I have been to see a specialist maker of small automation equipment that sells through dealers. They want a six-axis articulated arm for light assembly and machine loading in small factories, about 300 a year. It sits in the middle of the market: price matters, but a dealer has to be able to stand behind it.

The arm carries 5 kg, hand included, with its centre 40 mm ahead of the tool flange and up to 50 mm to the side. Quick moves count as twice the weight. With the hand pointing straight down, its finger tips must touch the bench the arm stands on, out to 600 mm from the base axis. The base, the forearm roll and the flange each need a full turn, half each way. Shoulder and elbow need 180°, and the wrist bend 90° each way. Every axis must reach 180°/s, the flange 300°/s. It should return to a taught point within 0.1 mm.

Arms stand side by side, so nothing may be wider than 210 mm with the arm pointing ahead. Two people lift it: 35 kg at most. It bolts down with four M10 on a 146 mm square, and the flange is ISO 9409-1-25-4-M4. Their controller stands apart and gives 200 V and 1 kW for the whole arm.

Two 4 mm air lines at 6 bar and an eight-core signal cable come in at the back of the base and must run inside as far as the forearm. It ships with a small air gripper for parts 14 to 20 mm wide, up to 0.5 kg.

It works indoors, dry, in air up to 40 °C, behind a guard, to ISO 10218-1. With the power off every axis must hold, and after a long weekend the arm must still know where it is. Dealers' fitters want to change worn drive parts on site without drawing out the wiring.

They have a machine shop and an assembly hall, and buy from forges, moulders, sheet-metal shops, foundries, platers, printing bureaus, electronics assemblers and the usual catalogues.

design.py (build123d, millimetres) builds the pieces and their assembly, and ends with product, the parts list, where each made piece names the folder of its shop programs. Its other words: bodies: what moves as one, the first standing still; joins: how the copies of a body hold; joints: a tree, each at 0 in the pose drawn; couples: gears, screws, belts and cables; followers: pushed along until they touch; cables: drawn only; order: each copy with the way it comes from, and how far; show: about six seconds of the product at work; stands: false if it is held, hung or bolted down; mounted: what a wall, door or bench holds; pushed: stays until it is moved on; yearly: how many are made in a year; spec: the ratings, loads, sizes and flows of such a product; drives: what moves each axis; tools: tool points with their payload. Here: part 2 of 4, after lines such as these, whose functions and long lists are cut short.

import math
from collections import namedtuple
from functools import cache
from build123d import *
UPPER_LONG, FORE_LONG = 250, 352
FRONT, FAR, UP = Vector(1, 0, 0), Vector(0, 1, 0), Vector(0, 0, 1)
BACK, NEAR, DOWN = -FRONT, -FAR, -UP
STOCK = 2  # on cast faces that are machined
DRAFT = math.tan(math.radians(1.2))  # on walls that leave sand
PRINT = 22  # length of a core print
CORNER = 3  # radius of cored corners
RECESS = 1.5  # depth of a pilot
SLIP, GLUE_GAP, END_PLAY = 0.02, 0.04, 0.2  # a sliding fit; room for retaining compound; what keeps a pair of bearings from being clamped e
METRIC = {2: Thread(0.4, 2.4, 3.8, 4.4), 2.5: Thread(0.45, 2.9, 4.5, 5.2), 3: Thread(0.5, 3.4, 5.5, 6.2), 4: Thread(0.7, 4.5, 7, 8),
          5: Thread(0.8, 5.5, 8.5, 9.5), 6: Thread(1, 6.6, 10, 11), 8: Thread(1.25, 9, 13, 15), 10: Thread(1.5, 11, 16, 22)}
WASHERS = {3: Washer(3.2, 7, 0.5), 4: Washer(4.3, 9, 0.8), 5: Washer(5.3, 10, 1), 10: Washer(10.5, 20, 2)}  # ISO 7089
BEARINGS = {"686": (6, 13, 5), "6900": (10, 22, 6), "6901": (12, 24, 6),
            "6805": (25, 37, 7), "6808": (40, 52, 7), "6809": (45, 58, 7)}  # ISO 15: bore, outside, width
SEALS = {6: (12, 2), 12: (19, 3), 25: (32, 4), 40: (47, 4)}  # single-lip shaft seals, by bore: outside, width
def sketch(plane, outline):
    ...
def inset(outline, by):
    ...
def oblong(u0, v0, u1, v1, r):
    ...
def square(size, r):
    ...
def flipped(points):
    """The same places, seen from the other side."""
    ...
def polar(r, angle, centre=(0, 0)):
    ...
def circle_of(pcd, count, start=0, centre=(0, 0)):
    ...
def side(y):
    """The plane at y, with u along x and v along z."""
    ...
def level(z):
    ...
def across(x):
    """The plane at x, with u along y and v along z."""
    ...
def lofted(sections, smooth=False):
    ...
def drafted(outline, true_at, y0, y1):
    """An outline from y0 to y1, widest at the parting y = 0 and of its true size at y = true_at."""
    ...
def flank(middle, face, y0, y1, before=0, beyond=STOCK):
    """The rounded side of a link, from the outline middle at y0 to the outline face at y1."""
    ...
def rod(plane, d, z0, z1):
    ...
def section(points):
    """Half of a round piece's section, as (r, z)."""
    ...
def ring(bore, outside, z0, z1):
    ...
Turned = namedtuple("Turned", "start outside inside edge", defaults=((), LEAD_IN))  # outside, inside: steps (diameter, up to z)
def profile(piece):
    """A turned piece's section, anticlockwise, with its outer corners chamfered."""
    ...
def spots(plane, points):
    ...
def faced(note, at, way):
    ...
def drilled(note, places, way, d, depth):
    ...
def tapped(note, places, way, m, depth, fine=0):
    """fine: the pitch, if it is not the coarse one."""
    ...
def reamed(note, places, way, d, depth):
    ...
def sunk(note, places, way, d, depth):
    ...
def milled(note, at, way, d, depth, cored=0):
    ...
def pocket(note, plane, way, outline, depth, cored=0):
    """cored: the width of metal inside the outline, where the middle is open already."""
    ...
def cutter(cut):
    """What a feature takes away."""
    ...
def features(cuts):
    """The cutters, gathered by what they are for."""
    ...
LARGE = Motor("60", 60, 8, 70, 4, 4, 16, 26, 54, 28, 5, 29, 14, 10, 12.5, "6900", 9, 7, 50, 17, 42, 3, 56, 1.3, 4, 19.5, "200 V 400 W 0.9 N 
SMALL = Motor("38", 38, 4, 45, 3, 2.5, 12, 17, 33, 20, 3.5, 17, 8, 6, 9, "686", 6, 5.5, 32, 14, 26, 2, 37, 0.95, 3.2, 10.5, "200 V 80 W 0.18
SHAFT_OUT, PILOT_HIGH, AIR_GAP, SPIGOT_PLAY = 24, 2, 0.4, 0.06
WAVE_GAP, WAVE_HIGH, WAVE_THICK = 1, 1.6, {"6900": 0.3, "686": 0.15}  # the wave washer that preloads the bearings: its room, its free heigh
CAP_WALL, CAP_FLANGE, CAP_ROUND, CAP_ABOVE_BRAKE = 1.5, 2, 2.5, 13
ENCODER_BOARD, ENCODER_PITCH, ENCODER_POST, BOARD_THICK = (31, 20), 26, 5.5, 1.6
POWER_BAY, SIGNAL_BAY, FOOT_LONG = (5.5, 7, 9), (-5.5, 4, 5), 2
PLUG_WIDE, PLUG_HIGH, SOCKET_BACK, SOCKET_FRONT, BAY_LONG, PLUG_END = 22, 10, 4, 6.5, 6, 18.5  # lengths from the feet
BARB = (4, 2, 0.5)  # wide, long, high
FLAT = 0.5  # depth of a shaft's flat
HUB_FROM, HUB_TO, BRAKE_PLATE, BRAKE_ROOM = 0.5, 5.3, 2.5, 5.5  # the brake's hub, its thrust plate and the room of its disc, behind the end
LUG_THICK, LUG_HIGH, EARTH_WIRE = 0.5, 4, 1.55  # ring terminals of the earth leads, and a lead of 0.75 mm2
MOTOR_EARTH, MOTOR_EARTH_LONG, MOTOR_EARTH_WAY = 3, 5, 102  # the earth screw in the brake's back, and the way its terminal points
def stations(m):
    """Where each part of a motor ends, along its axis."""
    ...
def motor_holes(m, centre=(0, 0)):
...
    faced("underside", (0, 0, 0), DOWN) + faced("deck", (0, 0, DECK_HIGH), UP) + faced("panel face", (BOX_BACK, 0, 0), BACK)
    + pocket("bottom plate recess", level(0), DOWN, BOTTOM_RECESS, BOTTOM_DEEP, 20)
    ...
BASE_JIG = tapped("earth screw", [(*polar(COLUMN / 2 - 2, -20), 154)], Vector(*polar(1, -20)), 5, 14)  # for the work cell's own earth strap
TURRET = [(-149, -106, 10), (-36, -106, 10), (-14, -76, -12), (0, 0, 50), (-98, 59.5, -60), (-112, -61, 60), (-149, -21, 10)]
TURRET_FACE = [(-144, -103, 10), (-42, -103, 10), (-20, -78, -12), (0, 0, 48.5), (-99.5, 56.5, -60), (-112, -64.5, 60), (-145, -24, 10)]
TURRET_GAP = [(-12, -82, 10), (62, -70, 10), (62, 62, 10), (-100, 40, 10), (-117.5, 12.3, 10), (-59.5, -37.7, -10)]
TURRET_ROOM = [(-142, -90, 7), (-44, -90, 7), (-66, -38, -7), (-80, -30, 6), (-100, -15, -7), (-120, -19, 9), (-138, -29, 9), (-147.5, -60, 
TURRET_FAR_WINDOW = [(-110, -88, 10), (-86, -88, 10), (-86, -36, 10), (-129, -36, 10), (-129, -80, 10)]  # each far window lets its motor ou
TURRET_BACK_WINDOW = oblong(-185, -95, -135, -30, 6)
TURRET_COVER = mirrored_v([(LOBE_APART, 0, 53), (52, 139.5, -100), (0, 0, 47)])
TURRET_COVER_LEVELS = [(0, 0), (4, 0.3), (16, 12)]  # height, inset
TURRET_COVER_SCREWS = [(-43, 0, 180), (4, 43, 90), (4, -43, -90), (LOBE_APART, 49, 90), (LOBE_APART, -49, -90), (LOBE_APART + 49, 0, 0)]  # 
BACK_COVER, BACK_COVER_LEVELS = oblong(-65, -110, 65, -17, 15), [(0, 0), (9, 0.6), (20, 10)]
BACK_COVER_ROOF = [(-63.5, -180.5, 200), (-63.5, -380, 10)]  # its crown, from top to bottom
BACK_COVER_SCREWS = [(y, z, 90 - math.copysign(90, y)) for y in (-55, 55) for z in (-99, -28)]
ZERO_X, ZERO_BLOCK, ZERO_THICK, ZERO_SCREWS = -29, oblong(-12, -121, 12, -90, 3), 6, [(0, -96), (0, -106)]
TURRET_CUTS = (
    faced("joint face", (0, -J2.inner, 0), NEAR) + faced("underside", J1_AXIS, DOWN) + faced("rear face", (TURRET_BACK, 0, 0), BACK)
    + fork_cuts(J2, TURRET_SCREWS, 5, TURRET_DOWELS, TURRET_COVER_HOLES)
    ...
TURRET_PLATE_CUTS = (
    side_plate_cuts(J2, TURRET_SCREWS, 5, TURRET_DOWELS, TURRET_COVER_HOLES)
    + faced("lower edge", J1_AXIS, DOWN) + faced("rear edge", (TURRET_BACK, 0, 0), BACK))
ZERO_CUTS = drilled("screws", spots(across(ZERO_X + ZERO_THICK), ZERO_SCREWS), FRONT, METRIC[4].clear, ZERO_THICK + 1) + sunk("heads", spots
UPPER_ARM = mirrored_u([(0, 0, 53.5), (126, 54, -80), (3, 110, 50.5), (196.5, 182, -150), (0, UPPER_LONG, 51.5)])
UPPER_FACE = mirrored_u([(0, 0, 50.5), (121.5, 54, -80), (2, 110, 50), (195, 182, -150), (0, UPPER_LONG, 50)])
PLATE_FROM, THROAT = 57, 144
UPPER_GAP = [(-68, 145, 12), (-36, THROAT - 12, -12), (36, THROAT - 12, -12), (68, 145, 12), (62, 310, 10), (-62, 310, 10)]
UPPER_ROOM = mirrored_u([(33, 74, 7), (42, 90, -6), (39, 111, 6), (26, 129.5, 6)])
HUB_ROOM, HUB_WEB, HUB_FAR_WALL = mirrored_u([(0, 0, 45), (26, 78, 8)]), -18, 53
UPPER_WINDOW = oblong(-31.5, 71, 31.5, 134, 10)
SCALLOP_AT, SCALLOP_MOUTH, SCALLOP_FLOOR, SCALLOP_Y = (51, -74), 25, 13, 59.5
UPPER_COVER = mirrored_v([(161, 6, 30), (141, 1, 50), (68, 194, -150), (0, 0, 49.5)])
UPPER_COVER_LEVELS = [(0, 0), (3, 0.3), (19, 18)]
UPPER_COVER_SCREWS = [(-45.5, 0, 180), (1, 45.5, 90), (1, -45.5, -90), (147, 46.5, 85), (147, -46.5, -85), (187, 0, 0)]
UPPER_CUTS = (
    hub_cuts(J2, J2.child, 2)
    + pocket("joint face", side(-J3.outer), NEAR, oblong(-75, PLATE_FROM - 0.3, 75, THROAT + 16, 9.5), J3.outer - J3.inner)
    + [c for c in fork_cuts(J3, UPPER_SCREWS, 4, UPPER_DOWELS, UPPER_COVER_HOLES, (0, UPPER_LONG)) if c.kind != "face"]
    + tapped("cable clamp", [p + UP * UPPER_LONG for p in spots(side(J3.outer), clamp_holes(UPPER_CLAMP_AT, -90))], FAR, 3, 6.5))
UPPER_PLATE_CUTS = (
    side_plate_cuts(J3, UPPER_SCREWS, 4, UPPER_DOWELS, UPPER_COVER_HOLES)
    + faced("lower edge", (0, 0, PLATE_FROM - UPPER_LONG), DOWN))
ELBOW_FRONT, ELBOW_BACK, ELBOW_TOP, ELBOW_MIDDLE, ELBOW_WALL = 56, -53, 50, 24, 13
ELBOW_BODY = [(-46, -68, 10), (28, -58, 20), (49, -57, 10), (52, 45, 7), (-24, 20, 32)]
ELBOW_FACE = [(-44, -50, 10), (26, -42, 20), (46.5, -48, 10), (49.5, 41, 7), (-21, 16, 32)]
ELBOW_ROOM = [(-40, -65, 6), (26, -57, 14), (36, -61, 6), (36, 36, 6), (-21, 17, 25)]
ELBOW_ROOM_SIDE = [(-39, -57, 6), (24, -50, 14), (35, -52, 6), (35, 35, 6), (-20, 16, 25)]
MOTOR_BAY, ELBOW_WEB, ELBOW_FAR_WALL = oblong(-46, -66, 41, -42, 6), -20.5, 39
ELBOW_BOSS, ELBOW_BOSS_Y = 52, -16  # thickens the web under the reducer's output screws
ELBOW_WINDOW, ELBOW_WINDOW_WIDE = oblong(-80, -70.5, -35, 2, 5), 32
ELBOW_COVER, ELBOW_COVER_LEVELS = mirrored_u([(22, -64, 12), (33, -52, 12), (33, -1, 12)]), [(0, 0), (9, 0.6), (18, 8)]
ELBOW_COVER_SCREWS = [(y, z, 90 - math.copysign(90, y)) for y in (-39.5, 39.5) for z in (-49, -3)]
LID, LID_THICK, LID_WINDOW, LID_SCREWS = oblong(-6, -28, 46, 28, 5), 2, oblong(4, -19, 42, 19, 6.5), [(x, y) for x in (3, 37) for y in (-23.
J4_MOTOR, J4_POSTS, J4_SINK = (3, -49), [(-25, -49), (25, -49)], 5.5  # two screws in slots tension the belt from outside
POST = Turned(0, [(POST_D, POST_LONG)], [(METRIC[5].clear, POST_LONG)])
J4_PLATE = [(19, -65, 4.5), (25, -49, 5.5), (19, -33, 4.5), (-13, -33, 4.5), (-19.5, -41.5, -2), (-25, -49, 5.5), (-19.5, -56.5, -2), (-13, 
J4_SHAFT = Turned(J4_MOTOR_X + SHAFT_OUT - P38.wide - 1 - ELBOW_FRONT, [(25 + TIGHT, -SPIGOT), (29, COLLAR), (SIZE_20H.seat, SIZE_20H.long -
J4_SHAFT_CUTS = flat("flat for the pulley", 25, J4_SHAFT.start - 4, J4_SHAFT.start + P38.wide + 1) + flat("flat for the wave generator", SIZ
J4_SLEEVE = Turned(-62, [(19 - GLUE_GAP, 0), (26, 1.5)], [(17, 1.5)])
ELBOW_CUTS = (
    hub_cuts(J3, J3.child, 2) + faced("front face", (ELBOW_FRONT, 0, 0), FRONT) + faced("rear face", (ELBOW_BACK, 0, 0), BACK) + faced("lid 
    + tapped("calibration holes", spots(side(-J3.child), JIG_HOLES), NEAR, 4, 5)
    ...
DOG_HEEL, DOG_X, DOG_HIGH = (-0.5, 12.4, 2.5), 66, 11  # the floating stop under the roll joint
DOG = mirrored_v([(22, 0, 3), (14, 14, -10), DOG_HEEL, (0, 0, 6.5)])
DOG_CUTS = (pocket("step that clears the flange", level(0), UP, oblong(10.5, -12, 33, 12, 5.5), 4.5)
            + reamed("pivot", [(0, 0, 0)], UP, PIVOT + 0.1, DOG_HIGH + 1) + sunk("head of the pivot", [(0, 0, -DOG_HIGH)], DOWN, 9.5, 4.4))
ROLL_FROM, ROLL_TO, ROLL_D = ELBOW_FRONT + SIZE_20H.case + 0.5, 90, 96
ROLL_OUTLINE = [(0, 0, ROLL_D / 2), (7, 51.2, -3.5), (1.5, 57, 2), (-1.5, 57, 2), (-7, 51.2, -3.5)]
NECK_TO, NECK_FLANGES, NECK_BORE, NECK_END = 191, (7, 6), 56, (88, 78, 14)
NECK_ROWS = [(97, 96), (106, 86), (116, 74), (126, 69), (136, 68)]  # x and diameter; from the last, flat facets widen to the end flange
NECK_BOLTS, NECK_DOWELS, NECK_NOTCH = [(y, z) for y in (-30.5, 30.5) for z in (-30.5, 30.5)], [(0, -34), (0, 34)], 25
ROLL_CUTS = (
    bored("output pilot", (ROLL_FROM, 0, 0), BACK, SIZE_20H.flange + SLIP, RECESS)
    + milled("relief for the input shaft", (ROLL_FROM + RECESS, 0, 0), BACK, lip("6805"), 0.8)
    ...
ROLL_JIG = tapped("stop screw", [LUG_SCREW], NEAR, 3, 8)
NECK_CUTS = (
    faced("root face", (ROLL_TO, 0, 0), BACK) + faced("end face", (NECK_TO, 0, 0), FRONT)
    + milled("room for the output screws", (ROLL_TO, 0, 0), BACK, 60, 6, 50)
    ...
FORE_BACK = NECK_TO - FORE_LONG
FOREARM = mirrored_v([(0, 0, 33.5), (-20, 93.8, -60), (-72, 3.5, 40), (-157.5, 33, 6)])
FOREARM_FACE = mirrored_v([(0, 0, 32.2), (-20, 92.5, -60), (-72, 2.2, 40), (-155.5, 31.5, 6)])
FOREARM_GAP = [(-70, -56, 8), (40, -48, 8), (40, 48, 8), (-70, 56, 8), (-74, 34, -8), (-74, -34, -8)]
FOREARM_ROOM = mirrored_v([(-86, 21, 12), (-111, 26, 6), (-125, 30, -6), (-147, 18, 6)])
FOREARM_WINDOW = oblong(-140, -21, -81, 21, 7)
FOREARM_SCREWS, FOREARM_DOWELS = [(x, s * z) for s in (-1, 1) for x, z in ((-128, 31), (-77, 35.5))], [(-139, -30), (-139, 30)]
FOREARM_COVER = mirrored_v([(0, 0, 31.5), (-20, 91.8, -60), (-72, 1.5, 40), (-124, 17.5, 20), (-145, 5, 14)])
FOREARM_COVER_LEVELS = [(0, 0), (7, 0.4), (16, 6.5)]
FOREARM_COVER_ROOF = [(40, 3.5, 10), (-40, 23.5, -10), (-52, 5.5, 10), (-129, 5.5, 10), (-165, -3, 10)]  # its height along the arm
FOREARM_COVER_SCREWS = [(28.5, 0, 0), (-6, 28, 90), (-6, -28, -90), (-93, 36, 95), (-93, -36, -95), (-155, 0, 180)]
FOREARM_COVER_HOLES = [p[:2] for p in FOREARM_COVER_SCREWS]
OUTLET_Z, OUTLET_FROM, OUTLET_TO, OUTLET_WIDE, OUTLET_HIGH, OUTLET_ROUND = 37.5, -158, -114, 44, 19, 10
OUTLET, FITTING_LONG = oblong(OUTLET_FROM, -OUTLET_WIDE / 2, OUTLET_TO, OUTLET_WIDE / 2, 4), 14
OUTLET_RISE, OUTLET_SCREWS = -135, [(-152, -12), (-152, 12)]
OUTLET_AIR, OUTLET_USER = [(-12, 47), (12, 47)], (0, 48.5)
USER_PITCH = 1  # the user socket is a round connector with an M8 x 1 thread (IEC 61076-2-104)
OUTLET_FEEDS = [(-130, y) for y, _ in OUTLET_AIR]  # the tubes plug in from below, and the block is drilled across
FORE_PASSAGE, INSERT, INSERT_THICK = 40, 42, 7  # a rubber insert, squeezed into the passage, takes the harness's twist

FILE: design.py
FOREARM_CUTS = (
    faced("joint face", (0, -J5.inner, 0), NEAR) + faced("rear face", (FORE_BACK, 0, 0), BACK)
    + fork_cuts(J5, FOREARM_SCREWS, 4, FOREARM_DOWELS, FOREARM_COVER_HOLES)
    + milled("cable passage", (FORE_BACK, 0, 0), BACK, FORE_PASSAGE, 12)
    + tapped("neck screws", spots(across(FORE_BACK), NECK_BOLTS), BACK, 5, 11.5)
    + reamed("neck dowels", spots(across(FORE_BACK), NECK_DOWELS), BACK, DOWEL, 6)
    + pocket("outlet seat", level(OUTLET_Z + 6), UP, oblong(FORE_BACK - 8, -OUTLET_WIDE / 2 - 2, OUTLET_TO + 2, OUTLET_WIDE / 2 + 2, 6.5), 6)
    + pocket("outlet passage", level(OUTLET_Z), UP, oblong(-142, -18, -123, 18, 5.5), 16)
    + tapped("outlet screws", spots(level(OUTLET_Z), OUTLET_SCREWS), UP, 3, 7.5))
FOREARM_PLATE_CUTS = (
    side_plate_cuts(J5, FOREARM_SCREWS, 4, FOREARM_DOWELS, FOREARM_COVER_HOLES, 9.5)
    + tapped("calibration holes", spots(side(-J5.outer), [(-156.5, 28), (-150, 33)]), NEAR, 3, 5)
    + faced("rear edge", (FORE_BACK, 0, 0), BACK))
OUTLET_CUTS = (
    pocket("cavity", level(OUTLET_Z), DOWN, oblong(-142, -5.5, OUTLET_TO - 5, 5.5, 3.5), OUTLET_HIGH - 3)
    + tapped("air feeds", spots(level(OUTLET_Z), OUTLET_FEEDS), DOWN, 5, 7) + drilled("air risers", spots(level(OUTLET_Z), OUTLET_FEEDS), DOWN, 4, 12)
    + drilled("screws", spots(level(OUTLET_Z), OUTLET_SCREWS), DOWN, METRIC[3].clear, OUTLET_HIGH + 1)
    + sunk("heads", spots(level(OUTLET_Z + OUTLET_HIGH), OUTLET_SCREWS), UP, METRIC[3].sink, 6))
OUTLET_JIG = (drilled("air passages", spots(across(OUTLET_TO), OUTLET_AIR), FRONT, 3, OUTLET_TO - OUTLET_FEEDS[0][0])
              + tapped("air fittings", spots(across(OUTLET_TO), OUTLET_AIR), FRONT, 5, 7) + tapped("user socket", spots(across(OUTLET_TO), [OUTLET_USER]), FRONT, 8, 8, USER_PITCH))

# ---------------------------------------------------------------- Wrist and tool; the origin is the wrist centre
WRIST_UNDER, WRIST_TOP, WRIST_LONG, WRIST_WIDE, WRIST_CORNER, BARREL = -32, 42, 58, 60, 12, 63
WRIST_CORE, WRIST_POCKET = 30, SMALL.size + 1
WRIST_CAP, WRIST_CAP_LEVELS = oblong(-28.5, -29.5, 28.5, 29.5, 12), [(0, 0), (8, 0.4), (13, 5)]
WRIST_CAP_SCREWS = [(x, y, math.copysign(90, y)) for x in (-20.5, 20.5) for y in (-23, 23)]
DRUM, DRUM_THICK = 54, 8
WRIST_PIN, WRIST_PINS = 3, circle_of(48, 2, 15)  # a dowel and a diamond pin place the J6 unit on the wrist
WRIST_PLATE = Turned(0, [(DRUM, DRUM_THICK + RECESS)], [(SMALL.pilot + SLIP, PILOT_HIGH + 0.5), (9, DRUM_THICK - SEALS[SMALL.shaft][1] - 0.5), (SEALS[SMALL.shaft][0], DRUM_THICK), (SIZE_14.outside + SLIP, DRUM_THICK + RECESS)], 0.3)
WRIST_PLATE_CUTS = drilled("reducer screws", spots(level(0), case_holes(SIZE_14)), DOWN, METRIC[3].clear, DRUM_THICK + 0.3) + reamed("dowels", spots(level(0), flipped(WRIST_PINS)), DOWN, WRIST_PIN, 4.5)
WRIST_PLATE_JIG = drilled("zero hole", [(DRUM / 2, 0, DRUM_THICK / 2)], FRONT, 2.5, 1.2)  # J6's zero: a gauge in the tool flange's pin hole points into it
WRIST_HALF = (WRIST_TOP - WRIST_UNDER) / 2
WRIST_CUTS = (
    hub_cuts(J5, WRIST_WIDE / 2 + 1, 4) + faced("underside", (0, 0, WRIST_UNDER), DOWN) + faced("top", (0, 0, WRIST_TOP), UP)
    + [c for z, way in ((WRIST_UNDER, DOWN), (WRIST_TOP, UP)) for c in
       drilled(f"pocket corners from z {z}", spots(level(z), circle_of(42.4, 4, 45)), way, 10, WRIST_HALF + 1)
       + pocket(f"motor pocket from z {z}", level(z), way, square(WRIST_POCKET, 6.5), WRIST_HALF + 0.5)]
    + sunk("cable channel", [(0, 20, WRIST_TOP)], UP, 13, WRIST_TOP + 6)
    + tapped("reducer screws", spots(level(WRIST_UNDER), case_holes(SIZE_14)[::2]), DOWN, 3, 10)
    + reamed("dowels", spots(level(WRIST_UNDER), WRIST_PINS), DOWN, WRIST_PIN, 4.5)
    + tapped("cap screws", spots(level(WRIST_TOP), [p[:2] for p in WRIST_CAP_SCREWS]), UP, COVER_SCREW, 6.5))
TOOL_Z = WRIST_UNDER - DRUM_THICK - SIZE_14.long  # the tool flange's face
STEM_FLANGE, STEM_LONG, STEM_D = 4, 43, 10
STEM_FOOT, STEM_PIN, STEM_PIN_LONG, STEM_PINS = 4, 3, 8, [(0, -7.5), (0, 7.5)]  # two dowels carry the torque into the gripper's plate
GRIPPER_THICK, GRIPPER_PLATE, GRIPPER_LONG, RAIL = 27, 8, 52, (18, 50, 10)
GRIPPER = oblong(-GRIPPER_THICK / 2, -21, GRIPPER_THICK / 2, 21, 2)
CROSS_SCREW, CROSS_SEAT = 3, 10  # one screw across the plate draws the stem's spigot tight, so the gripper goes on with its plate
STEM = Turned(-RECESS, [(38, STEM_FLANGE), (STEM_D, STEM_LONG - STEM_FOOT), (20, STEM_LONG), (STEM_D - 2 * SLIP, STEM_LONG + GRIPPER_PLATE - 0.5)], [(SIZE_14.flange + SLIP, 0), (0, STEM_LONG + GRIPPER_PLATE - 0.5)])
STEM_CUTS = (drilled("flange screws", spots(level(0), output_holes(SIZE_14)), DOWN, METRIC[SIZE_14.out_screw].clear, STEM_FLANGE + 0.5)
             + reamed("flange pin", spots(level(0), output_pins(SIZE_14)), DOWN, SIZE_14.pin, STEM_FLANGE + 0.5)
             + reamed("dowels", spots(level(STEM_LONG), STEM_PINS), UP, STEM_PIN + SLIP, STEM_FOOT + 1))
STEM_JIG = tapped("cross screw", [(-STEM_D / 2, 0, STEM_LONG + GRIPPER_PLATE / 2)], BACK, CROSS_SCREW, STEM_D + 1)
GRIPPER_Z = TOOL_Z - STEM_LONG - GRIPPER_PLATE
GRIPPER_SCREWS, GRIPPER_PORTS = [(0, -16), (0, 16)], [(8, -13, 38), (-6.5, -26.5, 15)]  # ports: x, z below the top, way of the tube
GRIPPER_PLATE_CUTS = (
    reamed("dowels", spots(level(GRIPPER_PLATE), STEM_PINS), UP, STEM_PIN, STEM_PIN_LONG / 2 + 0.5)
    + reamed("spigot", [(0, 0, GRIPPER_PLATE)], UP, STEM_D, GRIPPER_PLATE + 0.5)
    + sunk("head of the cross screw", [(-GRIPPER_THICK / 2, 0, GRIPPER_PLATE / 2)], BACK, METRIC[CROSS_SCREW].sink, GRIPPER_THICK / 2 - CROSS_SEAT)
    + drilled("cross screw", [(-CROSS_SEAT, 0, GRIPPER_PLATE / 2)], BACK, METRIC[CROSS_SCREW].clear, CROSS_SEAT - STEM_D / 2 + 1)
    + drilled("gripper screws", spots(level(GRIPPER_PLATE), GRIPPER_SCREWS), UP, METRIC[5].clear, GRIPPER_PLATE + 1))
JAW_Y, JAW_THICK, JAW_WIDE, JAW_LONG, JAW_STROKE = 21, 8, 10, 20, 5
FINGER_WIDE, FINGER_THICK, FINGER_LONG, TIP_WIDE, TIP_LONG, TIP_THICK, FINGER_SCREWS = 19, 5, 25, 33, 14, 3, [(0, -6), (0, -15)]
FINGER_TOP, FINGER, TIP = -1, oblong(-FINGER_WIDE / 2, -FINGER_THICK, FINGER_WIDE / 2, 0, 1), oblong(-TIP_WIDE / 2, -TIP_LONG, TIP_WIDE / 2, JAW_THICK, 2)
TOE_TOP, TOE, PAD = -JAW_LONG - 0.3, oblong(-FINGER_WIDE / 2, -FINGER_THICK, FINGER_WIDE / 2, JAW_THICK, 1), (17, 5.5, 2)  # it reaches in under the jaw and carries a rubber pad
FINGER_JIG = drilled("screws", spots(side(0), FINGER_SCREWS), FAR, METRIC[4].clear, FINGER_THICK + 1)
VALVE_HIGH, VALVE_LONG = 6, 17


# ---------------------------------------------------------------- Castings: each has a blank with its stock, and cores with their prints
@cache
def base_blank():
    under, box_from = -STOCK, BOX_BACK - STOCK - (BOX_HIGH - BOX_ROUND) * DRAFT
    with BuildPart() as box:
        plan = oblong(box_from, -BOX_WIDE / 2, 0, BOX_WIDE / 2, 5)
        loft([sketch(level(under), plan), sketch(level(BOX_HIGH - BOX_ROUND), inset(plan, (BOX_HIGH - BOX_ROUND) * DRAFT))], ruled=True)
        half = BOX_WIDE / 2 - (BOX_HIGH - BOX_ROUND) * DRAFT
        rounds = [(BOX_ROUND * math.sin(a), BOX_ROUND * (1 - math.cos(a))) for a in (0, 0.3, 0.6, 0.9, 1.2, 1.45)]
        add(lofted([(level(BOX_HIGH - BOX_ROUND + up / math.sin(1.45)), oblong(BOX_BACK - STOCK + 0.5 * k, k - half, -(BOX_HIGH - BOX_ROUND) * DRAFT, half - k, 5 - (BOX_HIGH - BOX_ROUND) * DRAFT)) for up, k in rounds], smooth=True))
    with BuildPart() as base:
        loft([sketch(level(under), inset(square(FOOT, FOOT_CORNER), -0.3)), sketch(level(FOOT_HIGH), inset(square(FOOT, FOOT_CORNER), 0.3))], ruled=True)
        fillet(base.edges().group_by(Axis.Z)[-1], 3)
        top = COLUMN / 2 - (COLUMN_HIGH - FOOT_HIGH) * DRAFT
        column = [(0, FOOT_HIGH - 4), (COLUMN / 2, FOOT_HIGH - 4), (top, COLUMN_HIGH), (DECK / 2, COLUMN_HIGH + 1), (DECK / 2 - 0.5, DECK_HIGH - 4), (DECK / 2 - 5, DECK_HIGH + STOCK), (HAT_INNER / 2 - STOCK, DECK_HIGH + STOCK), (HAT_INNER / 2 - 3, HAT_Z + STOCK), (0, HAT_Z + STOCK)]
        revolve(section(column), Axis.Z)
        fillet([e for e in base.edges().filter_by(GeomType.CIRCLE) if abs(e.center().Z - COLUMN_HIGH) < 0.01], 4)
        fillet([e for e in base.edges().filter_by(GeomType.CIRCLE) if abs(e.center().Z - FOOT_HIGH) < 0.01 and e.radius > FOOT / 3], 2.5)
        add(box.part)
    return base.part


@cache
def base_cores():
    r, roof = COLUMN / 2 - BASE_WALL, BOX_HIGH - BASE_WALL + 1
    with BuildPart() as core:
        plan = oblong(BOX_BACK + 7, BASE_WALL - BOX_WIDE / 2, 0, BOX_WIDE / 2 - BASE_WALL, 18)
        loft([sketch(level(-STOCK), plan), sketch(level(roof), inset(plan, roof * DRAFT))], ruled=True)
        fillet(core.edges().group_by(Axis.Z)[-1], 12)
        loft([sketch(level(-STOCK - PRINT), inset(plan, PRINT * DRAFT)), sketch(level(-STOCK), plan)], ruled=True)
        top = r - DECK_UNDER * DRAFT
        revolve(section([(0, -STOCK - PRINT), (r - PRINT * DRAFT, -STOCK - PRINT), (r, -STOCK), (top, DECK_UNDER - 6), (top - 6, DECK_UNDER), (21, DECK_UNDER), (20, HAT_Z + PRINT), (0, HAT_Z + PRINT)]), Axis.Z)
    return [core.part]


def eased(core, *ends):
    """A core with the edges of its closed ends, at these y, rounded."""
    return core.fillet(CORNER, [e for e in core.edges() if e.bounding_box().size.Y < 0.01 and any(abs(e.center().Y - y) < 0.01 for y in ends)])


def fork_blank(j, middle, face):
    with BuildPart() as blank:
        add(drafted(middle, j.inner, -j.inner - STOCK, j.inner))
        add(flank(middle, face, j.inner, j.outer))
    return blank.part


def fork_cores(j, room, window, gap, far_wall):
    with BuildPart() as core:
        add(eased(drafted(room, j.inner, -j.inner - STOCK - PRINT, j.outer - far_wall), j.outer - far_wall))
        add(drafted(window, j.outer, j.inner - 20, j.outer + STOCK + PRINT))
    return [core.part, eased(drafted(gap, j.inner, -j.inner - STOCK - PRINT, j.inner + 1), j.inner + 1)]


@cache
def turret_blank():
    return fork_blank(J2, TURRET, TURRET_FACE)


@cache
def turret_cores():
    room, gap = fork_cores(J2, TURRET_ROOM, TURRET_FAR_WINDOW, TURRET_GAP, 8)
    return [room.fuse(drafted(TURRET_BACK_WINDOW, 42, -42, 42)), gap]


@cache
def upper_arm_blank():
    with BuildPart() as blank:
        add(drafted(UPPER_ARM, J3.inner, -J3.inner, J3.inner))
        add([flank(UPPER_ARM, UPPER_FACE, s * J3.inner, s * J3.outer) for s in (-1, 1)])
        step = oblong(-80, PLATE_FROM + STOCK, 80, 330, 6)
        loft([sketch(side(-J3.inner - STOCK), step), sketch(side(-J3.outer - 5), inset(step, -0.8))], ruled=True, mode=Mode.SUBTRACT)
        floor, r = J2.reducer.long - J2.seat - RECESS - STOCK, J2.reducer.outside / 2 - 1
        add(Solid.make_cone(r - 1.5, r, J2.child + 3 + floor, side(floor)), mode=Mode.SUBTRACT)
    return blank.part


def scallop_core(way):
    """It stands on the inner face of the arm on that side, with its print in the fork's gap; the origin is on the elbow axis."""
    mouth, (x, z) = J3.inner - STOCK, SCALLOP_AT
    outline = [(0, mouth - PRINT), (SCALLOP_MOUTH - PRINT * DRAFT, mouth - PRINT), (SCALLOP_MOUTH, mouth), (SCALLOP_FLOOR, SCALLOP_Y), (0, SCALLOP_Y)]
    return eased(Solid.revolve(section(outline), 360, Axis.Z).moved(Plane((x, 0, z), z_dir=way).location), way.Y * SCALLOP_Y)


@cache
def upper_arm_cores():
    room, gap = fork_cores(J3, UPPER_ROOM, UPPER_WINDOW, UPPER_GAP, 7.5)
    bore = Solid.make_cone(23.5, 24.5, PRINT + 20, side(J3.outer + PRINT))
    return [room.fuse(eased(drafted(HUB_ROOM, HUB_FAR_WALL, HUB_WEB, HUB_FAR_WALL), HUB_WEB, HUB_FAR_WALL), bore), gap.fuse(Pos(0, 0, UPPER_LONG) * scallop_core(FAR))]


@cache
def elbow_housing_blank():
    with BuildPart() as blank:
        add(drafted(ELBOW_BODY, ELBOW_MIDDLE, -ELBOW_MIDDLE, ELBOW_MIDDLE))
        add([flank(ELBOW_BODY, ELBOW_FACE, s * ELBOW_MIDDLE, s * J3.child) for s in (-1, 1)])
        floor, r = J3.reducer.long - J3.seat - RECESS - STOCK, J3.reducer.outside / 2 - 1
        add(Solid.make_cone(r - 1, r, J3.child + 3 + floor, side(floor)), mode=Mode.SUBTRACT)
    return blank.part


@cache
def elbow_housing_cores():
    with BuildPart() as core:
        add(eased(lofted([(side(ELBOW_WEB), ELBOW_ROOM), (side(0), inset(ELBOW_ROOM, -0.6)), (side(ELBOW_MIDDLE), ELBOW_ROOM), (side(ELBOW_FAR_WALL), ELBOW_ROOM_SIDE)]), ELBOW_WEB, ELBOW_FAR_WALL))
        add(eased(drafted(MOTOR_BAY, 35, -35, 0), -35))
        add(drafted(ELBOW_WINDOW, ELBOW_WINDOW_WIDE, -ELBOW_WINDOW_WIDE, ELBOW_WINDOW_WIDE))
        add(Solid.make_cone(23.5, 24.5, PRINT + 15, side(J3.child + PRINT)))
        add(Solid.make_cone(ELBOW_BOSS / 2, ELBOW_BOSS / 2 + CORNER, ELBOW_BOSS_Y - ELBOW_WEB + 0.5, side(ELBOW_BOSS_Y)), mode=Mode.SUBTRACT)
    return [core.part]


def end_stock(x, way):
    """What lies beyond the ridge of stock on a face that stands along the pull."""
    tip = [(x + way * (STOCK - 0.5 + (50 - abs(y)) * DRAFT), y, -60) for y in (-60, 0, 60)]
    return Solid.extrude(Face(Wire.make_polygon([*tip, (x + way * 30, 60, -60), (x + way * 30, -60, -60)])), UP * 120)


def barrelled(wide, high, r):
    """An oblong whose top and bottom rise a little toward the parting."""
    corner, crown = oblong(-wide / 2, -high / 2, wide / 2, high / 2, r), high / 2 - r + (wide / 2 - r) * DRAFT * 1.2
    return [corner[0], (0, -crown, r), corner[1], corner[2], (0, crown, r), corner[3]]


@cache
def forearm_neck_blank():
    root, end = ROLL_TO + NECK_FLANGES[0], NECK_TO - NECK_FLANGES[1]
    rows = [(across(x), barrelled(d, d, d / 2 - 0.5)) for x, d in NECK_ROWS] + [(across(end), barrelled(*NECK_END))]
    with BuildPart() as blank:
        add([lofted(rows[:-1], smooth=True), lofted(rows[-2:])])
        extrude(sketch(across(root), rows[0][1]), NECK_FLANGES[0] + 5, dir=BACK)
        extrude(sketch(across(end), rows[-1][1]), NECK_FLANGES[1] + 5, dir=FRONT)
        add([end_stock(ROLL_TO, -1), end_stock(NECK_TO, 1)], mode=Mode.SUBTRACT)
        for y in (-1, 1):
            for z0, z1 in ((NECK_NOTCH, 70), (-70, -NECK_NOTCH)):
                notch = oblong(root + STOCK, z0, end - STOCK, z1, 1)
                loft([sketch(side(y * NECK_NOTCH), notch), sketch(side(y * 55), inset(notch, -30 * DRAFT))], ruled=True, mode=Mode.SUBTRACT)
    return blank.part


@cache
def forearm_neck_cores():
    r, x0, x1 = NECK_BORE / 2, ROLL_TO - PRINT - 4, NECK_TO + PRINT + 4
    with BuildPart() as core:
        revolve(Face(Wire.make_polygon([(x0 - 2, 0, 0), (x0, 0, r), (160, 0, r), (180, 0, r - 3), (x1, 0, r - 3), (x1 + 2, 0, 0)])), Axis.X)
    return [core.part]


@cache
def forearm_blank():
    return fork_blank(J5, FOREARM, FOREARM_FACE)


@cache
def forearm_cores():
    return fork_cores(J5, FOREARM_ROOM, FOREARM_WINDOW, FOREARM_GAP, 7)


@cache
def wrist_housing_blank():
    with BuildPart() as blank:
        plan = [(-v, u, r) for u, v, r in barrelled(WRIST_WIDE, WRIST_LONG - 1, WRIST_CORNER)]
        neck = [(-v, u, r) for u, v, r in barrelled(DRUM + 2, DRUM, WRIST_CORNER + 6)]
        loft([sketch(level(WRIST_UNDER - 5), neck), sketch(level(WRIST_UNDER + 4), neck), sketch(level(-20), plan), sketch(level(WRIST_TOP + 5), plan)], ruled=True)
        add([end_stock(z, way).rotate(Axis.Y, -90) for z, way in ((WRIST_UNDER + 0.5, -1), (WRIST_TOP - 0.5, 1))], mode=Mode.SUBTRACT)
        near, far = J5.reducer.long - J5.seat - RECESS - STOCK, J5.child + STOCK
        revolve(Face(Wire.make_polygon([(0, near, 0), *[(BARREL / 2 + (far - abs(y)) * DRAFT, y, 0) for y in (near, 0, far)], (0, far, 0)])), Axis.Y)
    return blank.part


@cache
def wrist_housing_cores():
    z0, z1 = WRIST_UNDER - PRINT, WRIST_TOP + PRINT
    with BuildPart() as core:
        revolve(section([(0, z0 - 1), (WRIST_CORE / 2, z0), (WRIST_CORE / 2, z1), (0, z1 + 1)]), Axis.Z)
    return [core.part]


def plate_blank(j, middle, face):
    return flank(middle, face, -j.inner, -j.outer, before=STOCK)


@cache
def turret_side_plate_blank():
    return plate_blank(J2, TURRET, TURRET_FACE)


@cache
def upper_arm_side_plate_blank():
    with BuildPart() as blank:
        add(plate_blank(J3, *[[(u, v - UPPER_LONG, r) for u, v, r in o] for o in (UPPER_ARM, UPPER_FACE)]))
        below = oblong(-80, -330, 80, PLATE_FROM - UPPER_LONG - STOCK, 6)
        loft([sketch(side(-J3.inner + 4), inset(below, 0.6)), sketch(side(-J3.outer - 4), below)], ruled=True, mode=Mode.SUBTRACT)
    return blank.part


@cache
def forearm_side_plate_blank():
    return plate_blank(J5, FOREARM, FOREARM_FACE)


def casting(blank, cores, cuts):
    with BuildPart() as piece:
        add(blank)
        for core in cores:
            add(core, mode=Mode.SUBTRACT)
        for feature in features(cuts):
            add(feature, mode=Mode.SUBTRACT)
    return piece.part


def make_base():
    return casting(base_blank(), base_cores(), BASE_CUTS + BASE_JIG)


def make_turret():
    return casting(turret_blank(), turret_cores(), TURRET_CUTS)


def make_turret_side_plate():
    return casting(turret_side_plate_blank(), [], TURRET_PLATE_CUTS)


def make_upper_arm():
    return casting(upper_arm_blank(), upper_arm_cores(), UPPER_CUTS)


def make_upper_arm_side_plate():
    return casting(upper_arm_side_plate_blank(), [scallop_core(NEAR)], UPPER_PLATE_CUTS)


def make_elbow_housing():
    return casting(elbow_housing_blank(), elbow_housing_cores(), ELBOW_CUTS)


def make_forearm_neck():
    return casting(forearm_neck_blank(), forearm_neck_cores(), NECK_CUTS)


def make_forearm():
    return casting(forearm_blank(), forearm_cores(), FOREARM_CUTS)


def make_forearm_side_plate():
    return casting(forearm_side_plate_blank(), [], FOREARM_PLATE_CUTS)


def make_wrist_housing():
    return casting(wrist_housing_blank(), wrist_housing_cores(), WRIST_CUTS)


# ---------------------------------------------------------------- Moulded covers; z = 0 is the rim
def cover_body(outline, levels, roof, wall):
    """The cover filled solid, or with a wall the room inside it."""
    ways = [Vector(b[0] - a[0], b[1] - a[1]).normalized() for a, b in zip(levels, levels[1:])] + [Vector(0, 1)]
    inward = [Vector(-w.Y, w.X) for w in ways[:1] + ways]
    steps = [Vector(*p) + (a + b) * (wall / (1 + a.dot(b))) for p, a, b in zip(levels, inward, inward[1:])]
    with BuildPart() as body:
        loft([sketch(level(p.X if k else 0), inset(outline, p.Y)) for k, p in enumerate(steps)], ruled=True)
        creases = [e for e in body.edges() if e.bounding_box().size.Z < 0.01 and e.center().Z > 0.5]
        fillet(creases, COVER_ROUND - wall)
        if roof:
            plane, line = roof
            crown = extrude(sketch(plane.offset(-100), inset(line, wall)), 200, dir=plane.z_dir, mode=Mode.INTERSECT).shell()
            if wall:
                fillet([e for e in body.edges() if crown.distance_to(e @ 0.5) < 0.001], COVER_ROUND - wall)
    return body.part


def notches(screws, wall):
    """The recess for each screw head, open toward the rim; with a wall, the boss round it."""
    shapes = [[(u, v, NOTCH + wall), (*polar(14, angle, (u, v)), NOTCH + wall + 1)] for u, v, angle in screws]
    return [lofted([(level(-1 if wall else COVER_FLOOR), s), (level(26), inset(s, -0.6))]) for s in shapes]


def cover(outline, levels, screws, roof=None):
    with BuildPart() as room:
        add(cover_body(outline, levels, roof, COVER_WALL))
        add(notches(screws, 1.5), mode=Mode.SUBTRACT)
    with BuildPart() as piece:
        add(cover_body(outline, levels, roof, 0))
        add(room.part, mode=Mode.SUBTRACT)
        add(notches(screws, 0), mode=Mode.SUBTRACT)
        with Locations([(u, v, COVER_FLOOR) for u, v, _ in screws]):
            Hole(METRIC[COVER_SCREW].clear / 2, COVER_FLOOR)
    return piece.part


COVERS = {
    "turret": (TURRET_COVER, TURRET_COVER_LEVELS, TURRET_COVER_SCREWS, None),
    "upper arm": (UPPER_COVER, UPPER_COVER_LEVELS, UPPER_COVER_SCREWS, None),
    "forearm": (FOREARM_COVER, FOREARM_COVER_LEVELS, FOREARM_COVER_SCREWS, (Plane.XZ, FOREARM_COVER_ROOF + [(-165, -30, 10), (40, -30, 10)])),
    "turret rear": (BACK_COVER, BACK_COVER_LEVELS, BACK_COVER_SCREWS, (Plane.YZ, BACK_COVER_ROOF)),
    "elbow": (ELBOW_COVER, ELBOW_COVER_LEVELS, ELBOW_COVER_SCREWS, None),
    "wrist": (WRIST_CAP, WRIST_CAP_LEVELS, WRIST_CAP_SCREWS, None)}
# Labels on the flats of the covers over the belts: size; cover, body and place. One more is under the bottom plate
BELT_LABEL = (36, 20, 0.2)
BELT_LABELS = [("Turret cover", "turret", (0, 0, TURRET_COVER_LEVELS[-1][0])), ("Upper arm cover", "upper arm", (0, 0, UPPER_COVER_LEVELS[-1][0])),
               ("Forearm cover", "forearm", (-90, 0, FOREARM_COVER_ROOF[2][1] + FOREARM_COVER_ROOF[2][2])),
               ("Elbow lid", "elbow", (20, 0, LID_THICK)), ("Elbow cover", "elbow", (0, -28, ELBOW_COVER_LEVELS[-1][0]))]


def make_turret_cover():
    return cover(*COVERS["turret"])


def make_upper_arm_cover():
    return cover(*COVERS["upper arm"])


def make_forearm_cover():
    return cover(*COVERS["forearm"])


def make_turret_rear_cover():
    return cover(*COVERS["turret rear"])


def make_elbow_cover():
    return cover(*COVERS["elbow"])


def make_wrist_cap():
    return cover(*COVERS["wrist"])


# ---------------------------------------------------------------- Turned, milled and cut pieces
def turned(shape, cuts=()):
    with BuildPart() as piece:
        revolve(section(profile(shape)), Axis.Z)
        for feature in features(cuts):
            add(feature, mode=Mode.SUBTRACT)
    return piece.part


def slab(plane, outline, thick, cuts=(), boss=None):
    """An outline extruded from its plane, with a round pilot (diameter, from, to) if it has one."""
    with BuildPart() as piece:
        extrude(sketch(plane, outline), thick, dir=plane.z_dir)
        if boss:
            add(rod(Plane.XY, *boss))
        for feature in features(cuts):
            add(feature, mode=Mode.SUBTRACT)
    return piece.part


def motor_housing(m):
    return slab(level(stations(m).housing), square(m.size, m.corner), -stations(m).housing, motor_housing_cuts(m), (m.pilot, 0, PILOT_HIGH))


def end_shield(m):
    z = stations(m)
    return slab(level(z.shield), square(m.size, m.corner), m.shield, end_shield_cuts(m), (m.stator - SPIGOT_PLAY, z.housing, z.housing + RECESS))


def motor_cap_body(m, wall):
    high, r = m.brake_long + CAP_ABOVE_BRAKE - wall, m.cap / 2 - wall
    with BuildPart() as body:
        revolve(section([(0, 0), (r, 0), (r - high * DRAFT * 0.6, high), (0, high)]), Axis.Z)
        fillet(body.edges().group_by(Axis.Z)[-1], CAP_ROUND - wall)
        if not wall:
            ear = m.corner + (m.size / 2 - m.corner) * math.sqrt(2) - m.pcd / 2
            flange = [circle for hole in motor_holes(m)[::2] for circle in ((*hole, ear), (0, 0, m.size / 2))]
            loft([sketch(level(0), flange), sketch(level(CAP_FLANGE), inset(flange, 0.1))], ruled=True)
    return body.part


def motor_cap(m):
    high = m.brake_long + CAP_ABOVE_BRAKE
    with BuildPart() as piece:
        add(motor_cap_body(m, 0))
        add(motor_cap_body(m, CAP_WALL), mode=Mode.SUBTRACT)
        for x, y, d in cap_holes(m):
            with Locations((x, y, high)):
                Hole(d / 2, CAP_WALL)
        with Locations([(x, y, CAP_FLANGE) for x, y in motor_holes(m)[::2]]):
            Hole(METRIC[m.tie].clear / 2, CAP_FLANGE)
    return piece.part


def make_motor_housing_60():
    return motor_housing(LARGE)


def make_motor_housing_38():
    return motor_housing(SMALL)


def make_end_shield_60():
    return end_shield(LARGE)


def make_end_shield_38():
    return end_shield(SMALL)


def make_motor_shaft_60():
    return turned(motor_shaft(LARGE), motor_shaft_cuts(LARGE))

def make_motor_shaft_38():
    return turned(motor_shaft(SMALL), motor_shaft_cuts(SMALL))


def make_motor_cap_60():
    return motor_cap(LARGE)


def make_motor_cap_38():
    return motor_cap(SMALL)


def make_j1_input_shaft():
    return turned(J1_SHAFT, J1_SHAFT_CUTS)


def make_j2_input_shaft():
    return turned(input_shaft(J2), input_shaft_cuts(J2))


def make_j3_input_shaft():
    return turned(input_shaft(J3), input_shaft_cuts(J3))


def make_j4_input_shaft():
    return turned(J4_SHAFT, J4_SHAFT_CUTS)


def make_j5_input_shaft():
    return turned(input_shaft(J5), input_shaft_cuts(J5))


def make_j1_cable_sleeve():
    return turned(J1_SLEEVE)


def make_j4_cable_sleeve():
    return turned(J4_SLEEVE)


def make_trunnion():
    return turned(trunnion(TRUNNION), trunnion_cuts(TRUNNION))


def make_wrist_trunnion():
    return turned(trunnion(WRIST_TRUNNION), trunnion_cuts(WRIST_TRUNNION))


def make_motor_post():
    return turned(POST)


def make_wrist_motor_plate():
    return turned(WRIST_PLATE, WRIST_PLATE_CUTS + WRIST_PLATE_JIG)


def make_tool_stem():
    return turned(STEM, STEM_CUTS + STEM_JIG)


def make_base_motor_plate():
    with BuildPart() as piece:
        extrude(sketch(level(J1_MOTOR_Z), J1_PLATE), J1_PLATE_THICK, dir=UP)
        extrude(sketch(level(J1_MOTOR_Z), J1_WALL), J1_PLATE_TOP - J1_MOTOR_Z, dir=UP)
        for feature in features(J1_PLATE_CUTS):
            add(feature, mode=Mode.SUBTRACT)
    return piece.part


def make_zero_block():
    return slab(across(ZERO_X), ZERO_BLOCK, ZERO_THICK, ZERO_CUTS)


def make_roll_flange():
    return slab(across(ROLL_FROM), ROLL_OUTLINE, ROLL_TO - ROLL_FROM, ROLL_CUTS + ROLL_JIG)


def make_stop_dog():
    return slab(level(-DOG_HIGH), DOG, DOG_HIGH, DOG_CUTS)


def make_gripper_plate():
    return slab(Plane.XY, GRIPPER, GRIPPER_PLATE, GRIPPER_PLATE_CUTS)


def make_finger():
    with BuildPart() as piece:
        extrude(sketch(level(FINGER_TOP), FINGER), FINGER_LONG, dir=DOWN)
        extrude(sketch(level(TOE_TOP), TOE), TOE_TOP - FINGER_TOP + FINGER_LONG, dir=DOWN)
        extrude(sketch(level(FINGER_TOP - FINGER_LONG), TIP), TIP_THICK, dir=UP)
        add([cutter(cut) for cut in FINGER_JIG], mode=Mode.SUBTRACT)
    return piece.part


def make_outlet_block():
    with BuildPart() as piece:
        extrude(sketch(level(OUTLET_Z), OUTLET), OUTLET_HIGH, dir=UP)
        with BuildSketch(Plane.XZ):
            with Locations((OUTLET_FROM, OUTLET_Z + OUTLET_HIGH)):
                Rectangle(2 * OUTLET_ROUND, 2 * OUTLET_ROUND)
            with Locations((OUTLET_FROM + OUTLET_ROUND, OUTLET_Z + OUTLET_HIGH - OUTLET_ROUND)):
                Circle(OUTLET_ROUND, mode=Mode.SUBTRACT)
        extrude(amount=OUTLET_WIDE, both=True, mode=Mode.SUBTRACT)
        for feature in features(OUTLET_CUTS + OUTLET_JIG):
            add(feature, mode=Mode.SUBTRACT)
    return piece.part


def sheet(flat_piece):
    with BuildPart() as piece:
        with BuildSketch():
            add(sketch(Plane.XY, flat_piece.outline))
            for window in flat_piece.windows:
                add(sketch(Plane.XY, window), mode=Mode.SUBTRACT)
            for d, places in flat_piece.holes:
                with Locations(places):
                    Circle(d / 2, mode=Mode.SUBTRACT)
        extrude(amount=flat_piece.thick)
        for feature in features(flat_piece.drilled):
            add(feature, mode=Mode.SUBTRACT)
    return piece.part


Sheet = namedtuple("Sheet", "thick outline holes windows drilled", defaults=((), (), ()))
SHEETS = {
    "bottom plate": Sheet(BOTTOM_THICK, inset(BOTTOM_RECESS, 0.5), [(METRIC[3].clear, BOTTOM_SCREWS)], [], tapped("cable clamps", spots(level(BOTTOM_THICK), BASE_CLAMP_SCREWS), UP, 3, BOTTOM_THICK + 1)),
    "elbow lid": Sheet(LID_THICK, LID, [(METRIC[3].clear, LID_SCREWS)]),
    "rear panel": Sheet(PANEL_THICK, PANEL, [(METRIC[3].clear, PANEL_SCREWS), (UNION_D + 0.3, AIR_INLETS), (USER_D + 0.3, [USER_INLET])],
                        [oblong(y - CONNECTOR[0] / 2 - 0.3, z - CONNECTOR[1] / 2 - 0.3, y + CONNECTOR[0] / 2 + 0.3, z + CONNECTOR[1] / 2 + 0.3, 2) for y, z in CONNECTORS],
                        tapped("connector screws", spots(level(PANEL_THICK), CONNECTOR_SCREWS), UP, 3, PANEL_THICK + 1)
                        + drilled("standoffs", spots(level(PANEL_THICK), BASE_BOARD_HOLES), UP, STANDOFF_D, PANEL_THICK + 1)
                        + drilled("earth stud", spots(level(PANEL_THICK), [EARTH_AT]), UP, EARTH, PANEL_THICK + 1)),
    "elbow motor plate": Sheet(MOTOR_PLATE, J4_PLATE, [(SMALL.pilot + 0.3, [J4_MOTOR]), (METRIC[SMALL.screw].clear + 0.2, motor_holes(SMALL, J4_MOTOR))], [],
                               tapped("posts", spots(level(MOTOR_PLATE), J4_POSTS), UP, 4, MOTOR_PLATE + 2)),
    "encoder board": Sheet(BOARD_THICK, oblong(-ENCODER_BOARD[0] / 2, -ENCODER_BOARD[1] / 2, ENCODER_BOARD[0] / 2, ENCODER_BOARD[1] / 2, 8), [(2.2, circle_of(ENCODER_PITCH, 2))]),
    "battery board": Sheet(BOARD_THICK, oblong(-BASE_BOARD[0] / 2, -BASE_BOARD[1] / 2, BASE_BOARD[0] / 2, BASE_BOARD[1] / 2, 2), [(3.2, circle_of(BASE_BOARD_PITCH, 2))])}


def make_bottom_plate():
    return sheet(SHEETS["bottom plate"])


def make_elbow_lid():
    return sheet(SHEETS["elbow lid"])


def make_rear_panel():
    return sheet(SHEETS["rear panel"])


def make_elbow_motor_plate():
    return sheet(SHEETS["elbow motor plate"])


def make_encoder_board():
    return sheet(SHEETS["encoder board"])


def make_battery_board():
    return sheet(SHEETS["battery board"])


def make_cable_clamp():
    t, top, shift = CLAMP_THICK, CLAMP_SPAN / 2, CLAMP_THICK * math.tan(math.radians(CLAMP_SLOPE / 2))
    foot = top + CLAMP_HIGH / math.tan(math.radians(CLAMP_SLOPE))
    with BuildPart() as piece:
        with BuildSketch(Plane.YZ) as strip:
            right = [(top, CLAMP_HIGH), (foot, 0), (CLAMP_LONG / 2, 0), (CLAMP_LONG / 2, t), (foot + shift, t), (top + shift, CLAMP_HIGH + t)]
            Polygon(*right, *[(-y, z) for y, z in right[::-1]], align=None)
            for y, z, r in ((foot, 0, 2 * t), (foot + shift, t, t), (top, CLAMP_HIGH, t), (top + shift, CLAMP_HIGH + t, 2 * t)):
                fillet([v for v in strip.vertices() if math.dist((abs(v.X), v.Y), (y, z)) < 0.01], r)
        extrude(amount=CLAMP_WIDE / 2, both=True)
        with Locations([(0, y, t) for y in (-CLAMP_PITCH / 2, CLAMP_PITCH / 2)]):
            Hole(CLAMP_HOLE / 2, t)
    return piece.part


# ---------------------------------------------------------------- Bought parts
def d_bore(d):
    """What a bore with a flat takes away."""
    with BuildPart() as bore:
        with BuildSketch():
            Circle(d / 2)
            with Locations((d - FLAT + 0.02, 0)):
                Rectangle(d, d, mode=Mode.SUBTRACT)
        extrude(amount=100, both=True)
    return bore.part


def lathe_shape(points, bores=(), keyed=0):
    """A round part from its section; bores: (diameter, places, from, to); keyed: the diameter of a bore with a flat."""
    with BuildPart() as part:
        revolve(section(points), Axis.Z)
        for d, places, z0, z1 in bores:
            add([rod(Plane((*p, 0)), d, z0, z1) for p in places], mode=Mode.SUBTRACT)
        if keyed:
            add(d_bore(keyed), mode=Mode.SUBTRACT)
    return part.part


def stepped(start, outside, inside=(), edge=0.3):
    return lathe_shape(profile(Turned(start, outside, inside, edge)))


def make_screw(standard, m, long):
    tip = METRIC[m].pitch * 0.6
    head = {"ISO4762": [(METRIC[m].head / 2, 0), (METRIC[m].head / 2, 0.9 * m), (METRIC[m].head / 2 - 0.1 * m, m)],
            "ISO7380": [(0.95 * m, 0), (0.95 * m, 0.08 * m), (0.75 * m, 0.36 * m), (0.4 * m, 0.55 * m)], "ISO4026": [(m / 2, 0)]}[standard]
    with BuildPart() as screw:
        revolve(section(list(dict.fromkeys([(0, -long), (m / 2 - tip, -long), (m / 2, tip - long), (m / 2, 0), *head, (0, head[-1][1])]))), Axis.Z)
        with BuildSketch(level(head[-1][1])):
            RegularPolygon({"ISO4762": 0.4, "ISO7380": 0.32, "ISO4026": 0.25}[standard] * m, 6, major_radius=False)
        extrude(amount=-(0.35 if standard == "ISO7380" else 0.55) * m, mode=Mode.SUBTRACT)
    return screw.part


def make_washer(m):
    bore, outside, thick = WASHERS[m]
    return stepped(0, [(outside, thick)], [(bore, thick)], 0.1)


def make_inner_ring(size):
    bore, outside, wide = BEARINGS[size]
    r0, r1, v = bore / 2, (bore + 0.32 * (outside - bore)) / 2, 0.08 * (outside - bore)
    return lathe_shape([(r0, 0.25), (r0 + 0.25, 0), (r1, 0), (r1, wide / 2 - v), (r1 - v, wide / 2), (r1, wide / 2 + v), (r1, wide), (r0 + 0.25, wide), (r0, wide - 0.25)])


def make_outer_ring(size):
    bore, outside, wide = BEARINGS[size]
    (r0, r1, r), v = [(bore + k * (outside - bore)) / 2 for k in (0.33, 0.68, 1)], 0.08 * (outside - bore)
    return lathe_shape([(r0, 0.3), (r1, 0.3), (r1, 0), (r - 0.25, 0), (r, 0.25), (r, wide - 0.25), (r - 0.25, wide), (r1, wide), (r1, wide - 0.3), (r0, wide - 0.3),
                        (r0, wide / 2 + v), (r0 - v, wide / 2), (r0, wide / 2 - v)])


def make_oil_seal(bore):
    outside, wide = SEALS[bore]
    return lathe_shape([(bore / 2, 0.6), (bore / 2 + 0.8, 0), (outside / 2, 0), (outside / 2, wide), (outside / 2 - 1, wide), (outside / 2 - 1, 1), (bore / 2 + 1.2, 1), (bore / 2, 0.7 * wide)])


def make_o_ring(bore):
    with BuildPart() as part:
        Torus((bore + CORD) / 2, CORD / 2)
    return part.part


def make_stator(m):
    z, bore = stations(m), m.rotor + 2 * AIR_GAP
    with BuildPart() as stator:
        revolve(ring(bore, m.stator, z.stack_back, z.stack_front), Axis.Z)
        with BuildSketch(level(z.stack_back - m.ends)):
            with PolarLocations((bore + m.stator) / 4 - 1.2, 12):
                RectangleRounded((m.stator - bore) / 2 - 3.6, bore / 4.2, 1)
        extrude(amount=m.stack + 2 * m.ends)
    return stator.part


def make_rotor(m):
    z = stations(m)
    return lathe_shape([(m.seat / 2, z.stack_back), (m.rotor / 2, z.stack_back), (m.rotor / 2, z.stack_front), (m.seat / 2, z.stack_front)], [(1.2, circle_of(m.rotor, 10), z.stack_back, z.stack_front)])


def lining(m):
    """The radius of the room for the brake's disc."""
    return (m.brake_pcd - METRIC[m.brake_screw].clear) / 2 - 0.4


def hub_square(m):
    return square(m.shaft + 4, 2)


def make_brake_body(m):
    """Thrust plate, armature, springs and field coil, with two posts for the encoder's board and a thread for the earth."""
    z, hub, bore = stations(m), m.shaft / 2 + 4.5, m.shaft / 2 + 1
    plate, room = z.shield - BRAKE_PLATE, z.shield - BRAKE_ROOM
    with BuildPart() as body:
        revolve(section([(hub, z.shield), (hub, plate), (lining(m), plate), (lining(m), room), (bore, room), (bore, z.brake), (m.brake / 2, z.brake), (m.brake / 2, z.shield)]), Axis.Z)
        add([rod(Plane((*p, 0)), 4.5, z.board, z.brake) for p in circle_of(ENCODER_PITCH, 2)])
        add([rod(Plane((*p, 0)), 2, z.board, z.brake + 1) for p in circle_of(ENCODER_PITCH, 2)], mode=Mode.SUBTRACT)
        add([rod(Plane((*p, 0)), METRIC[m.brake_screw].clear, z.brake, z.shield) for p in circle_of(m.brake_pcd, 2, 135)], mode=Mode.SUBTRACT)
        add([rod(Plane((*lead_hole(m), 0)), m.bush, z.brake, z.shield), rod(Plane((*earth_hole(m), 0)), MOTOR_EARTH, z.brake, z.brake + MOTOR_EARTH_LONG + 1)], mode=Mode.SUBTRACT)
    return body.part


def make_brake_hub(m):
    with BuildPart() as hub:
        extrude(sketch(level(stations(m).shield - HUB_FROM), hub_square(m)), HUB_TO - HUB_FROM, dir=DOWN)
        add(d_bore(m.shaft + GLUE_GAP), mode=Mode.SUBTRACT)
    return hub.part


def make_brake_disc(m):
    """It slides on the square hub, so that the armature presses it onto the thrust plate; it is drawn released."""
    with BuildPart() as disc:
        with BuildSketch(level(stations(m).shield - BRAKE_ROOM + 0.1)):
            Circle(lining(m) - 0.3)
            add(sketch(Plane.XY, inset(hub_square(m), -SLIP)), mode=Mode.SUBTRACT)
        extrude(amount=BRAKE_ROOM - BRAKE_PLATE - 0.2)
    return disc.part


def make_wave_washer(size):
    thick = WAVE_THICK[size]
    rise = (WAVE_HIGH - thick) / 2
    rims = [Edge.make_spline([Vector(*polar(d / 2, a), rise * math.cos(math.radians(3 * a)) - thick / 2) for a in range(0, 360, 10)], periodic=True) for d in (lip(size), BEARINGS[size][1] - 0.3)]
    with BuildPart() as washer:
        add(Solid.extrude(Face.make_surface_from_curves(*rims), UP * thick))
    return washer.part


def plug_bays():
    """The shrouds of the socket's contacts, whose unlike widths key the plug, and the barb for the plug's latch."""
    top, (wide, long, high) = PLUG_HIGH - 1.5, BARB
    bays = [Solid.extrude(sketch(side(SOCKET_FRONT), oblong(x - across_bay / 2, 1.5, x + across_bay / 2, top, 1)), FAR * BAY_LONG) for x, _, across_bay in (POWER_BAY, SIGNAL_BAY)]
    ramp = spots(across(POWER_BAY[0] - wide / 2), [(SOCKET_FRONT + long, top), (SOCKET_FRONT + 2 * long, top), (SOCKET_FRONT + long, top + high)])
    return bays + [Solid.extrude(Face(Wire.make_polygon(ramp)), FRONT * wide)]


def make_motor_socket():
    with BuildPart() as socket:
        extrude(sketch(Plane.XY, oblong(-PLUG_WIDE / 2, -SOCKET_BACK, PLUG_WIDE / 2, SOCKET_FRONT, 0.5)), PLUG_HIGH, dir=UP)
        add(plug_bays() + [rod(Plane((x, 0, 0)), d - GLUE_GAP, -FOOT_LONG, 0) for x, d, _ in (POWER_BAY, SIGNAL_BAY)])
    return socket.part


def make_lead_bush(m):
    return stepped(0, [(m.bush - GLUE_GAP, m.shield + RECESS)], [(m.bush - 1, m.shield + RECESS)], 0.1)


def make_cable_bush(t):
    r, long = t.bore / 2, t.long
    return lathe_shape([(r - 0.5, -0.8), (r + 1.5, -0.8), (r + 1.5, 0), (r - 0.05, 0), (r - 0.05, long - 0.7), (r + 0.35, long - 0.25), (r - 0.2, long + 1.5), (r - 1, long + 1.5), (r - 1, 0)])


def make_dowel(d, long):
    return stepped(0, [(d, long)], edge=d / 10)


def make_diamond_pin(d, long):
    """A round shank, and a head that is relieved along x."""
    shank, land = long / 2, DIAMOND_LAND / 2
    with BuildPart() as pin:
        add(make_dowel(d + DIAMOND_GRIP, long))
        revolve(ring(d - DIAMOND_PLAY, 2 * d, shank, long), Axis.Z, mode=Mode.SUBTRACT)
        with BuildSketch(level(shank)):
            Circle(d)
            Polygon((land, -d / 2), (d / 3, 0), (land, d / 2), (-land, d / 2), (-d / 3, 0), (-land, -d / 2), align=None, mode=Mode.SUBTRACT)
        extrude(amount=long, mode=Mode.SUBTRACT)
    return pin.part


def sleeve_long(j):
    return j.inner - stop_top(j) + j.stop.long


def make_stop_sleeve(j):
    return stepped(0, [(j.stop.sleeve, sleeve_long(j))], [(j.stop.d, sleeve_long(j))], 0.2)


def make_stop_key():
    with BuildPart() as key:
        with BuildSketch():
            SlotOverall(KEY_LONG, KEY_WIDE, rotation=90)
        extrude(amount=KEY_HIGH)
    return key.part


def make_pad(wide, long, thick):
    with BuildPart() as pad:
        Box(wide, long, thick, align=(Align.CENTER, Align.CENTER, Align.MIN))
    return pad.part


def make_cable_insert():
    return lathe_shape(profile(Turned(0, [(INSERT, INSERT_THICK)])), [(lane.d + 0.1, [lane.j4], 0, INSERT_THICK) for lane in LANES.values() if lane.j4])


def lug_reach(m):
    return 1.5 * m + 1.5


def make_ring_terminal(m):
    with BuildPart() as lug:
        extrude(sketch(Plane.XY, [(0, 0, METRIC[m].head / 2 + 0.3), (lug_reach(m), 0, m / 2)]), LUG_THICK, dir=UP)
        add(rod(Plane((lug_reach(m), 0, 0)), m - 0.2, LUG_THICK, LUG_HIGH))
        Hole(m / 2 + 0.1)
    return lug.part


def make_earth_nut():
    with BuildPart() as nut:
        with BuildSketch():
            RegularPolygon(3.5, 6, major_radius=False)
        extrude(amount=3.2)
        revolve(section([(0, 3.2), (3.3, 3.2), (3.3, 4.5), (2.8, 5), (0, 5)]), Axis.Z)
        Hole(EARTH / 2)
    return nut.part


def make_motor_plug():
    with BuildPart() as plug:
        extrude(sketch(level(0.2), oblong(-PLUG_WIDE / 2, SOCKET_FRONT, PLUG_WIDE / 2, PLUG_END, 0.5)), PLUG_HIGH - 0.2, dir=UP)
        add(plug_bays(), mode=Mode.SUBTRACT)
    return plug.part


def raceway(r):
    """Height and half width of the crossed rollers' V."""
    z0 = r.long - r.thick + 0.5
    return (z0 + r.case) / 2, min((r.case - z0) / 2 - 0.4, 3)
